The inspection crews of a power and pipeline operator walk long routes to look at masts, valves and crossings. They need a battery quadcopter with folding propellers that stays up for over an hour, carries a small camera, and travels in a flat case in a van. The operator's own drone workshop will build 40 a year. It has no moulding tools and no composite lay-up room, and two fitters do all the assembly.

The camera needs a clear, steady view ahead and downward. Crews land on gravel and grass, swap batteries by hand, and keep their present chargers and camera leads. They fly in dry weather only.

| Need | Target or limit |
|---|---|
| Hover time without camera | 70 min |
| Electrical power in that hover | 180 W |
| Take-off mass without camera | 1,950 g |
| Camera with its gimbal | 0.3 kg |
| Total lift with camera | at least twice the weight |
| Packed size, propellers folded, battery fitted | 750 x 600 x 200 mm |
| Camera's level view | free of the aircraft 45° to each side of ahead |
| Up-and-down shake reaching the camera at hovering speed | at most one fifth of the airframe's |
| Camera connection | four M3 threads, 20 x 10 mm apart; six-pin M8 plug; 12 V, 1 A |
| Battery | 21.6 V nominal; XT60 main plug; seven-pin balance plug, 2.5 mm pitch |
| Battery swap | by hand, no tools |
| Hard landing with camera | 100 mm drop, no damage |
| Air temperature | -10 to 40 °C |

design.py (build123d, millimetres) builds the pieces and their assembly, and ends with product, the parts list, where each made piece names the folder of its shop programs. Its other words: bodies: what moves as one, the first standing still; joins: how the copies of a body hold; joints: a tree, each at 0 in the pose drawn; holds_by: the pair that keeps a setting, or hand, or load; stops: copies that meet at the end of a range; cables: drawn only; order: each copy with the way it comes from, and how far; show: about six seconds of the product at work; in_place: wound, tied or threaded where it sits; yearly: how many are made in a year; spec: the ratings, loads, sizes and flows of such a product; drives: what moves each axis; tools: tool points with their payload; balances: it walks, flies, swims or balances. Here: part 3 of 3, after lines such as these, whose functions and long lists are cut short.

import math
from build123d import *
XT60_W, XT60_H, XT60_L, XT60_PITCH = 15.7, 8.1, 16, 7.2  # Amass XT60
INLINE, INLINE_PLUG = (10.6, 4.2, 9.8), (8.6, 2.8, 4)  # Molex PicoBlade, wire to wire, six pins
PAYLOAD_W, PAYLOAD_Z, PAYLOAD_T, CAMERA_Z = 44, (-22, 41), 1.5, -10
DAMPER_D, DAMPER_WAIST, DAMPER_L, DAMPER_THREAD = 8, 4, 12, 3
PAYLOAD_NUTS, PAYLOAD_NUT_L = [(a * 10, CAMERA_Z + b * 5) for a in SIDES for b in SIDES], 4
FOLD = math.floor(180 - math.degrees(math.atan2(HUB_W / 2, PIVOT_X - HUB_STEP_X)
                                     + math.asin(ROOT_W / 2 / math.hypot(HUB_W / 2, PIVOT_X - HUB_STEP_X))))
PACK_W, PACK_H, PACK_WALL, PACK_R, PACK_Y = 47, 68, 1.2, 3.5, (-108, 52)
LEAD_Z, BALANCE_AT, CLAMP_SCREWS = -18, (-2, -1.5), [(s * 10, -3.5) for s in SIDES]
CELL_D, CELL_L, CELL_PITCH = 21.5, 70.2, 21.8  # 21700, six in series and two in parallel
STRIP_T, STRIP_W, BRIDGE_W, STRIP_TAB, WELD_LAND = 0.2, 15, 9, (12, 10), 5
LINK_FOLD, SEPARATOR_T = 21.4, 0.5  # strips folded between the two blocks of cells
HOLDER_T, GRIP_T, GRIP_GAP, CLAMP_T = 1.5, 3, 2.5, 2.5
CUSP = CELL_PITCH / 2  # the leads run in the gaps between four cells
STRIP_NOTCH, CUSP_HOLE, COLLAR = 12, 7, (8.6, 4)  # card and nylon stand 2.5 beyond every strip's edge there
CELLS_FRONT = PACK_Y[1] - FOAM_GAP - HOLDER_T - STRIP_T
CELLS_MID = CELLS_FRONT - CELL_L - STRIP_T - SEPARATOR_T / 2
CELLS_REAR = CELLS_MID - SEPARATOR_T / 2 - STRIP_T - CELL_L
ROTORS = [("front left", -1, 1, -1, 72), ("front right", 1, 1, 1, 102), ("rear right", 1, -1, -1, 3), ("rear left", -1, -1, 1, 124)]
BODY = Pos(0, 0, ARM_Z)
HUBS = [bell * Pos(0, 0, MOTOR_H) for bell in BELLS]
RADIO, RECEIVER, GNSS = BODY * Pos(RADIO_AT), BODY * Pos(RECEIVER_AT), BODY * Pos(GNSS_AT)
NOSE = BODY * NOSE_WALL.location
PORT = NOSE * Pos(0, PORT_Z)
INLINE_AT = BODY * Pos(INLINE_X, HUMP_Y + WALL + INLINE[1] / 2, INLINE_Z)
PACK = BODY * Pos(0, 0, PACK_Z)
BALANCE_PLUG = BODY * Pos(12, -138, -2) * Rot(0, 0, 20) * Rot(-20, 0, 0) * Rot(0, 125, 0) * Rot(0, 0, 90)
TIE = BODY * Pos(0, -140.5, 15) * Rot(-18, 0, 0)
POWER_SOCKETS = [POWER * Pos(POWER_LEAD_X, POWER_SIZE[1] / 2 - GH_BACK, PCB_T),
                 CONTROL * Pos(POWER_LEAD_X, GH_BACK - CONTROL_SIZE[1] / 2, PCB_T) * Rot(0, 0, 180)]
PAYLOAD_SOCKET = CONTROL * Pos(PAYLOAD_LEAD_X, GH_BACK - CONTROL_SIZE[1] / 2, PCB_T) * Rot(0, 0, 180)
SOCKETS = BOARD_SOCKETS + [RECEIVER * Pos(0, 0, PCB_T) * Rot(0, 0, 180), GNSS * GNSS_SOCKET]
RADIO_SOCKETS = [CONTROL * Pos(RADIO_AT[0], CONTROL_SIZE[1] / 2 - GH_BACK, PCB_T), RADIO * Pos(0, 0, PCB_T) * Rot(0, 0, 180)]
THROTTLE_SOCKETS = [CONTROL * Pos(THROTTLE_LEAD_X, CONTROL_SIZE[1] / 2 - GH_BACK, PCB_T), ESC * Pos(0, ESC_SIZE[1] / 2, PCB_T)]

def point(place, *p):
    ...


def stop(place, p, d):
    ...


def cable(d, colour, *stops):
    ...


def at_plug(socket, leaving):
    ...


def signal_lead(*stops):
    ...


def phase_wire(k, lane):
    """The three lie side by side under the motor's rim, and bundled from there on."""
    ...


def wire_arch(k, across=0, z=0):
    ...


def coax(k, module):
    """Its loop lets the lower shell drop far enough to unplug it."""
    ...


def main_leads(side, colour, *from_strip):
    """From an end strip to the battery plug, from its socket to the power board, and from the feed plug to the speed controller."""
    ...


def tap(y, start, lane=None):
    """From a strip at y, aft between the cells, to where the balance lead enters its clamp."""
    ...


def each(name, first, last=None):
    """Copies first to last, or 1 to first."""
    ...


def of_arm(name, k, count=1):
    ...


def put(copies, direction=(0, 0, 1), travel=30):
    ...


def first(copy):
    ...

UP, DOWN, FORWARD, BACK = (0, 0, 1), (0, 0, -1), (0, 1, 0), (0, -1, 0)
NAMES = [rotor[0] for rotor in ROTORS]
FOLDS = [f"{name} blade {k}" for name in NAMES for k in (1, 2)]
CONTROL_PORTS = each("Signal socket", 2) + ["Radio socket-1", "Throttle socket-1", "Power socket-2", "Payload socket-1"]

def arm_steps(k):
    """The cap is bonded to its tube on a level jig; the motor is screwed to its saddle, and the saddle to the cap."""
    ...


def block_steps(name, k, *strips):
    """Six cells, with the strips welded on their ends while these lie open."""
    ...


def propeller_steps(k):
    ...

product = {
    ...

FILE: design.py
    "tools": [{"on": "Payload plate-1", "at": point(NOSE, 0, CAMERA_Z, DAMPER_L + PAYLOAD_NUT_L), "payload_kg": 0.3}],
    "balances": True,

    # Rails
    #   21.6 V (18 to 25.2), 41 A peak, 8 A hovering: cells 6S2P (50 A), 12 AWG leads, XT60, shunt on the power board, XT60, 14 AWG leads,
    #     speed controller. Nothing in this rail can open in flight: the flight controller watches its volts and amperes, and the charger
    #     guards and balances the cells through the balance plug.
    #   5 V, 1.5 A: converter on the power board, 8-pin GH lead to the flight controller, from there to the telemetry radio
    #   4.7 V, 0.25 A: from the 5 V or from USB, through a diode each, to the 3.3 V regulator, the command receiver and the satellite module
    #   12 V, 1 A: converter and resettable fuse (1.1 A) on the power board, the same lead, through the flight controller to the payload port
    #   3.3 V, 0.2 A: regulator on the flight controller, for its processor, log memory, gyroscope and barometer
    # Motors: each has one channel of the speed controller (20 A), an MR30 plug and three 20 AWG wires through its tube.
    #   Each channel is limited to 10 A, and the throttle is scaled by the pack's voltage, so that a full pack gives 4,800 rpm at most too.
    #   No brakes and no encoders: the speed controller slows the rotors and reads their position from the windings.
    # Signals: from the flight controller, a 6-pin Pico-Clasp lead to the speed controller, a 5-pin GH lead to the telemetry radio,
    #   and one 6-pin GH lead each to the command receiver and satellite module;
    #   one coaxial lead from each radio to the antenna in a front leg; seven taps from the cell strips to the balance plug.
    # Payload port: 12 V, ground, a serial pair for gimbal and position, a trigger, and composite video, which goes on to the telemetry radio.
    #   The serial pair and the trigger each pass a resistor and a clamp.
    # Compass: the battery's current leaves under 0.1 uT an ampere there; the flight controller takes that off by the measured current.
    # Service: USB-C socket and boot button on the flight controller, reached through the right wall; a diode array guards its data lines.
    # Stop: a lost link or a low battery makes the aircraft fly home and land under power. Only the pilot's guarded stop command, disarming on
    #   the ground, or silence of the flight controller itself cuts the drives; pulling the XT60 plug isolates the aircraft.
    "cables": [
        *[phase_wire(k, lane) for k in range(4) for lane in (-1, 0, 1)],
        # Heat-shrink sleeves hold the arches between motor and tube
        *[cable(4.2, "black", *wire_arch(k)) for k in range(4)],
        coax(0, RADIO), coax(1, RECEIVER),
        *main_leads(1, "#c8281e", *[stop(PACK, (0, y, CUSP), BACK) for y in (CELLS_FRONT, CELLS_MID, CELLS_REAR + 2)],
                    stop(PACK, (2.4, (CELLS_REAR + 2 + PACK_Y[0] - 0.5) / 2, (CUSP + LEAD_Z) / 2), (0.1, 0, -1))),
        *main_leads(-1, "black", stop(PACK, (-XT60_PITCH / 2, CELLS_REAR - STRIP_T, LEAD_Z), BACK)),
        cable(2.5, "#8c2430", *[stop(PACK, (BALANCE_AT[0], y, BALANCE_AT[1]), BACK) for y in (PACK_Y[0] + GRIP_GAP + CLAMP_T, -113)],
              stop(BODY, (1, -128, 44), (0.1, -0.3, -1)), stop(TIE, (0, 2.8, 0), DOWN), stop(BALANCE_PLUG, (0, 0, 0), UP)),
        tap(CELLS_REAR - STRIP_T, (-1, LEAD_Z)),
        tap(CELLS_MID - SEPARATOR_T, (0, -CUSP - STRIP_NOTCH / 2), (0, -CUSP - 1.5)),
        tap(CELLS_FRONT, (0, BRIDGE_W / 2 - CELL_PITCH), (-1.5, -CUSP)),
        tap(CELLS_MID - SEPARATOR_T, (0, STRIP_NOTCH / 2 - CUSP), (0, 1.5 - CUSP)),
        tap(CELLS_REAR - STRIP_T, (0, CELL_PITCH)),
        tap(CELLS_MID - SEPARATOR_T, (0, CUSP + STRIP_NOTCH / 2), (-1, CUSP + 2.6)),
        tap(CELLS_FRONT, (-2.2, CUSP + 2), (-2.2, CUSP + 1.7)),
        *signal_lead(at_plug(POWER_SOCKETS[0], 1), at_plug(POWER_SOCKETS[1], -1)),
        *signal_lead(at_plug(RADIO_SOCKETS[0], 1), at_plug(RADIO_SOCKETS[1], -1)),
        *signal_lead(at_plug(SOCKETS[0], 1), at_plug(SOCKETS[2], -1)),
        *signal_lead(at_plug(THROTTLE_SOCKETS[0], 1), stop(BODY, (-3, 58, -11.3), UP), stop(BODY, (0, 48.5, -1.5), BACK), at_plug(THROTTLE_SOCKETS[1], -1)),
        # The two leads to the upper shell lie in loops, so that it lifts far enough to unplug them inside it
        *signal_lead(at_plug(SOCKETS[1], 1), stop(BODY, (19, 59, -10.5), UP), stop(BODY, (19, 60, 10), (0, 0.2, 1)), stop(BODY, (19, 76, 19), FORWARD),
                     stop(BODY, (20, 92, 31), UP), stop(BODY, (16, 79, 43), BACK), stop(BODY, (8, 68, 56), UP), at_plug(SOCKETS[3], -1)),
        *signal_lead(at_plug(PAYLOAD_SOCKET, 1), stop(BODY, (-16, -15.5, -17.3), UP), stop(BODY, (-17.5, -11.5, -13.8), FORWARD),
                     stop(BODY, (-21, 8, -14), FORWARD), stop(BODY, (-19, 52, -15), FORWARD), stop(BODY, (-19, 58, -9), UP),
                     stop(BODY, (-19, 60, 10), (0, 0.2, 1)), stop(BODY, (-12, 76, 18), FORWARD), stop(BODY, (-9, 91, 33), UP), stop(BODY, (-11, 81, 44), BACK),
                     stop(BODY, (-16, 73, 32), DOWN), stop(BODY, (-19, 67.5, 25), BACK), stop(INLINE_AT, (0, 0, -1), UP)),
        *signal_lead(stop(INLINE_AT, (0, 0, INLINE[2]), UP), stop(BODY, (-14, 76, 60), FORWARD), stop(PORT, (0, 0, -11), UP)),
    ],
    "order": [
        first("Lower shell-1"),
        put(each("Chassis insert", 6) + each("Power board insert", 4) + each("Controller insert", 4) + each("Radio insert", 4), UP, 50),
        put(each("Chin insert", 2), FORWARD),
        {"group": "socket", "steps": [first("Socket carrier-1"), put(each("Carrier insert", 2), BACK), put("Battery socket-1", BACK)]},
        {"put": ["@socket"], "path": [[0, 2, 0], [0, 0, 50]]},
        put(each("Carrier screw", 2), BACK),
        {"group": "power", "steps": [first("Power board-1"), put(["Power socket-1", "Feed socket-1"]), put("Power plug-1", FORWARD)]},
        put("@power", UP, 50), put(each("Power board screw", 4), UP, 50),
        {"group": "control", "steps": [first("Flight controller-1"), put(CONTROL_PORTS),
                                       put(each("Grommet", 4)), put(["Power plug-2", "Payload plug-1"], BACK),
                                       put(each("Signal plug", 2) + ["Radio plug-1", "Throttle plug-1"], FORWARD)]},
        put("@control", UP, 50), put(each("Controller screw", 4), UP, 50),
        put(["Telemetry radio-1", "Command receiver-1"], UP, 50), put(each("Radio screw", 4), UP, 50), put("Radio pad-1", UP, 50),
        {"put": ["Radio plug-2", "Signal plug-3"], "path": [[0, -5, 0], [0, 0, 50]]},
        *[{"group": f"{end} yoke", "steps": [first(f"{end} yoke-1"), put(of_arm("Dowel", k, 2), DOWN)]} for k, end in enumerate(("Front", "Rear"))],
        *[step for k in range(4) for step in arm_steps(k)],
        {"group": "speed controller", "steps": [first("Speed controller-1"), put("Speed controller pad-1", DOWN)]},
        # The chassis with its arms is one unit: the six deck screws and the payload plate's two lower screws free both shells from it
        {"group": "chassis", "steps": [
            first("Lower plate-1"), put(each("Clinch nut", 12) + each("Standoff", 4), DOWN), put("@speed controller"),
            put(each("Speed controller screw", 4)), put("Throttle plug-2", FORWARD), put(each("Side web", 2)), put(each("Web screw", 7, 12), DOWN),
            put("@Front yoke"), put("@Rear yoke"),
            *[put(f"@arm {k + 1}", UP, 40) for k in range(4)],
            {"put": each("Phase plug", 2), "path": [[0, 8, 0], [0, 0, 40]]}, {"put": each("Phase plug", 3, 4), "path": [[0, -8, 0], [0, 0, 40]]},
            put(["Front yoke-2", "Rear yoke-2"]), put("Upper plate-1"), put(each("Yoke screw", 12) + each("Web screw", 6), UP, 40)]},
        put("@chassis", UP, 40), put("Feed plug-1", UP, 45),
        {"group": "payload mount", "steps": [first("Payload plate-1"), put(each("Payload nut", 4), BACK)]},
        {"group": "hood", "steps": [
            first("Upper shell-1"), put(each("Satellite insert", 4), DOWN, 90), put(each("Nose insert", 4), FORWARD),
            {"group": "satellite", "steps": [first("Satellite module-1"), put("Signal plug-4", BACK)]},
            put("@satellite", DOWN, 90), put(each("Satellite screw", 4), DOWN, 90), put("Payload port-1", FORWARD),
            {"put": ["Port nut-1"], "path": [[0, -14, 0], [0, 0, -75]]}, put("Inline socket-1", DOWN, 60), put("Inline plug-1", DOWN, 60),
            put("Battery pad-1")]},
        put("@hood", UP, 60), put(each("Deck screw", 6), UP, 50),
        *[put(copies, FORWARD) for copies in (each("Damper", 4), "@payload mount", each("Payload screw", 4), "Payload keeper-1", each("Keeper screw", 2))],
        *[step for k in range(4) for step in propeller_steps(k)],
        # Leads and taps are soldered to the loose strips; all strips are welded on, and the blocks folded together, outside the case
        block_steps("rear block", 0, put(["Minus strip-1", "Bridge strip-1"], BACK), put(each("Link strip", 3), FORWARD), put("Separator-1", (-1, 0, 0), 60)),
        block_steps("front block", 1, put(["Plus strip-1", "Bridge strip-2"], FORWARD)),
        {"group": "cells", "steps": [first("Rear holder-1"), put("@rear block", FORWARD), put("@front block", FORWARD), put("Front holder-1", FORWARD)]},
        {"group": "lead clamp", "steps": [first("Lead clamp-1"), put(each("Lead clamp insert", 2), FORWARD)]},
        {"group": "lead bar", "steps": [first("Lead bar-1"), put(each("Lead bar insert", 2), DOWN)]},
        # The rear end is built on the leads where they hang out of the case, and slid along them; its clamps are tightened last
        {"group": "rear end", "steps": [first("Rear frame-1"), put("Lead grip-1", FORWARD), put("@lead clamp", FORWARD),
                                        put(each("Lead clamp screw", 2), BACK)]},
        {"group": "front end", "steps": [first("Front frame-1"), put("Pack foam-1", BACK)]},
        {"group": "battery", "steps": [
            first("Battery case-1"), put(each("Case insert", 4), BACK), put(each("Case insert", 5, 8), FORWARD), put("@cells", FORWARD, 170),
            put("@front end", FORWARD), put(each("Front frame screw", 4), FORWARD), put("@rear end", BACK), put(each("Rear frame screw", 4), BACK),
            put("@lead bar", BACK), put(each("Lead bar screw", 2), DOWN)]},
        put("@battery", UP, 90),
        {"put": ["Strap-1"], "in_place": "threaded"},
        put("Battery plug-1", BACK), put("Balance plug-1", BACK), {"put": ["Cable tie-1"], "in_place": "tied"},
    ],
    "show": [
        {"move": {fold: (FOLD - 12) * (1 if k % 2 else -1) for k, fold in enumerate(FOLDS)}, "seconds": 1},
        {"move": {fold: 0 for fold in FOLDS}, "seconds": 1},
        {"move": {f"{name} rotor": rotor[3] * 360 for name, rotor in zip(NAMES, ROTORS)}, "seconds": 1.2},
        {"move": {f"{name} rotor": rotor[3] * 2880 for name, rotor in zip(NAMES, ROTORS)}, "seconds": 3, "steady": True},
    ],
    "spec": {"grams": 1950, "volts": 21.6, "watts": 180, "run_hours": 1.17,
             "loads": [{"on": f"Hub-{k + 1}", "newtons": 15, "way": UP, "at": point(hub, 0, 0, 0)} for k, hub in enumerate(HUBS)]},
}
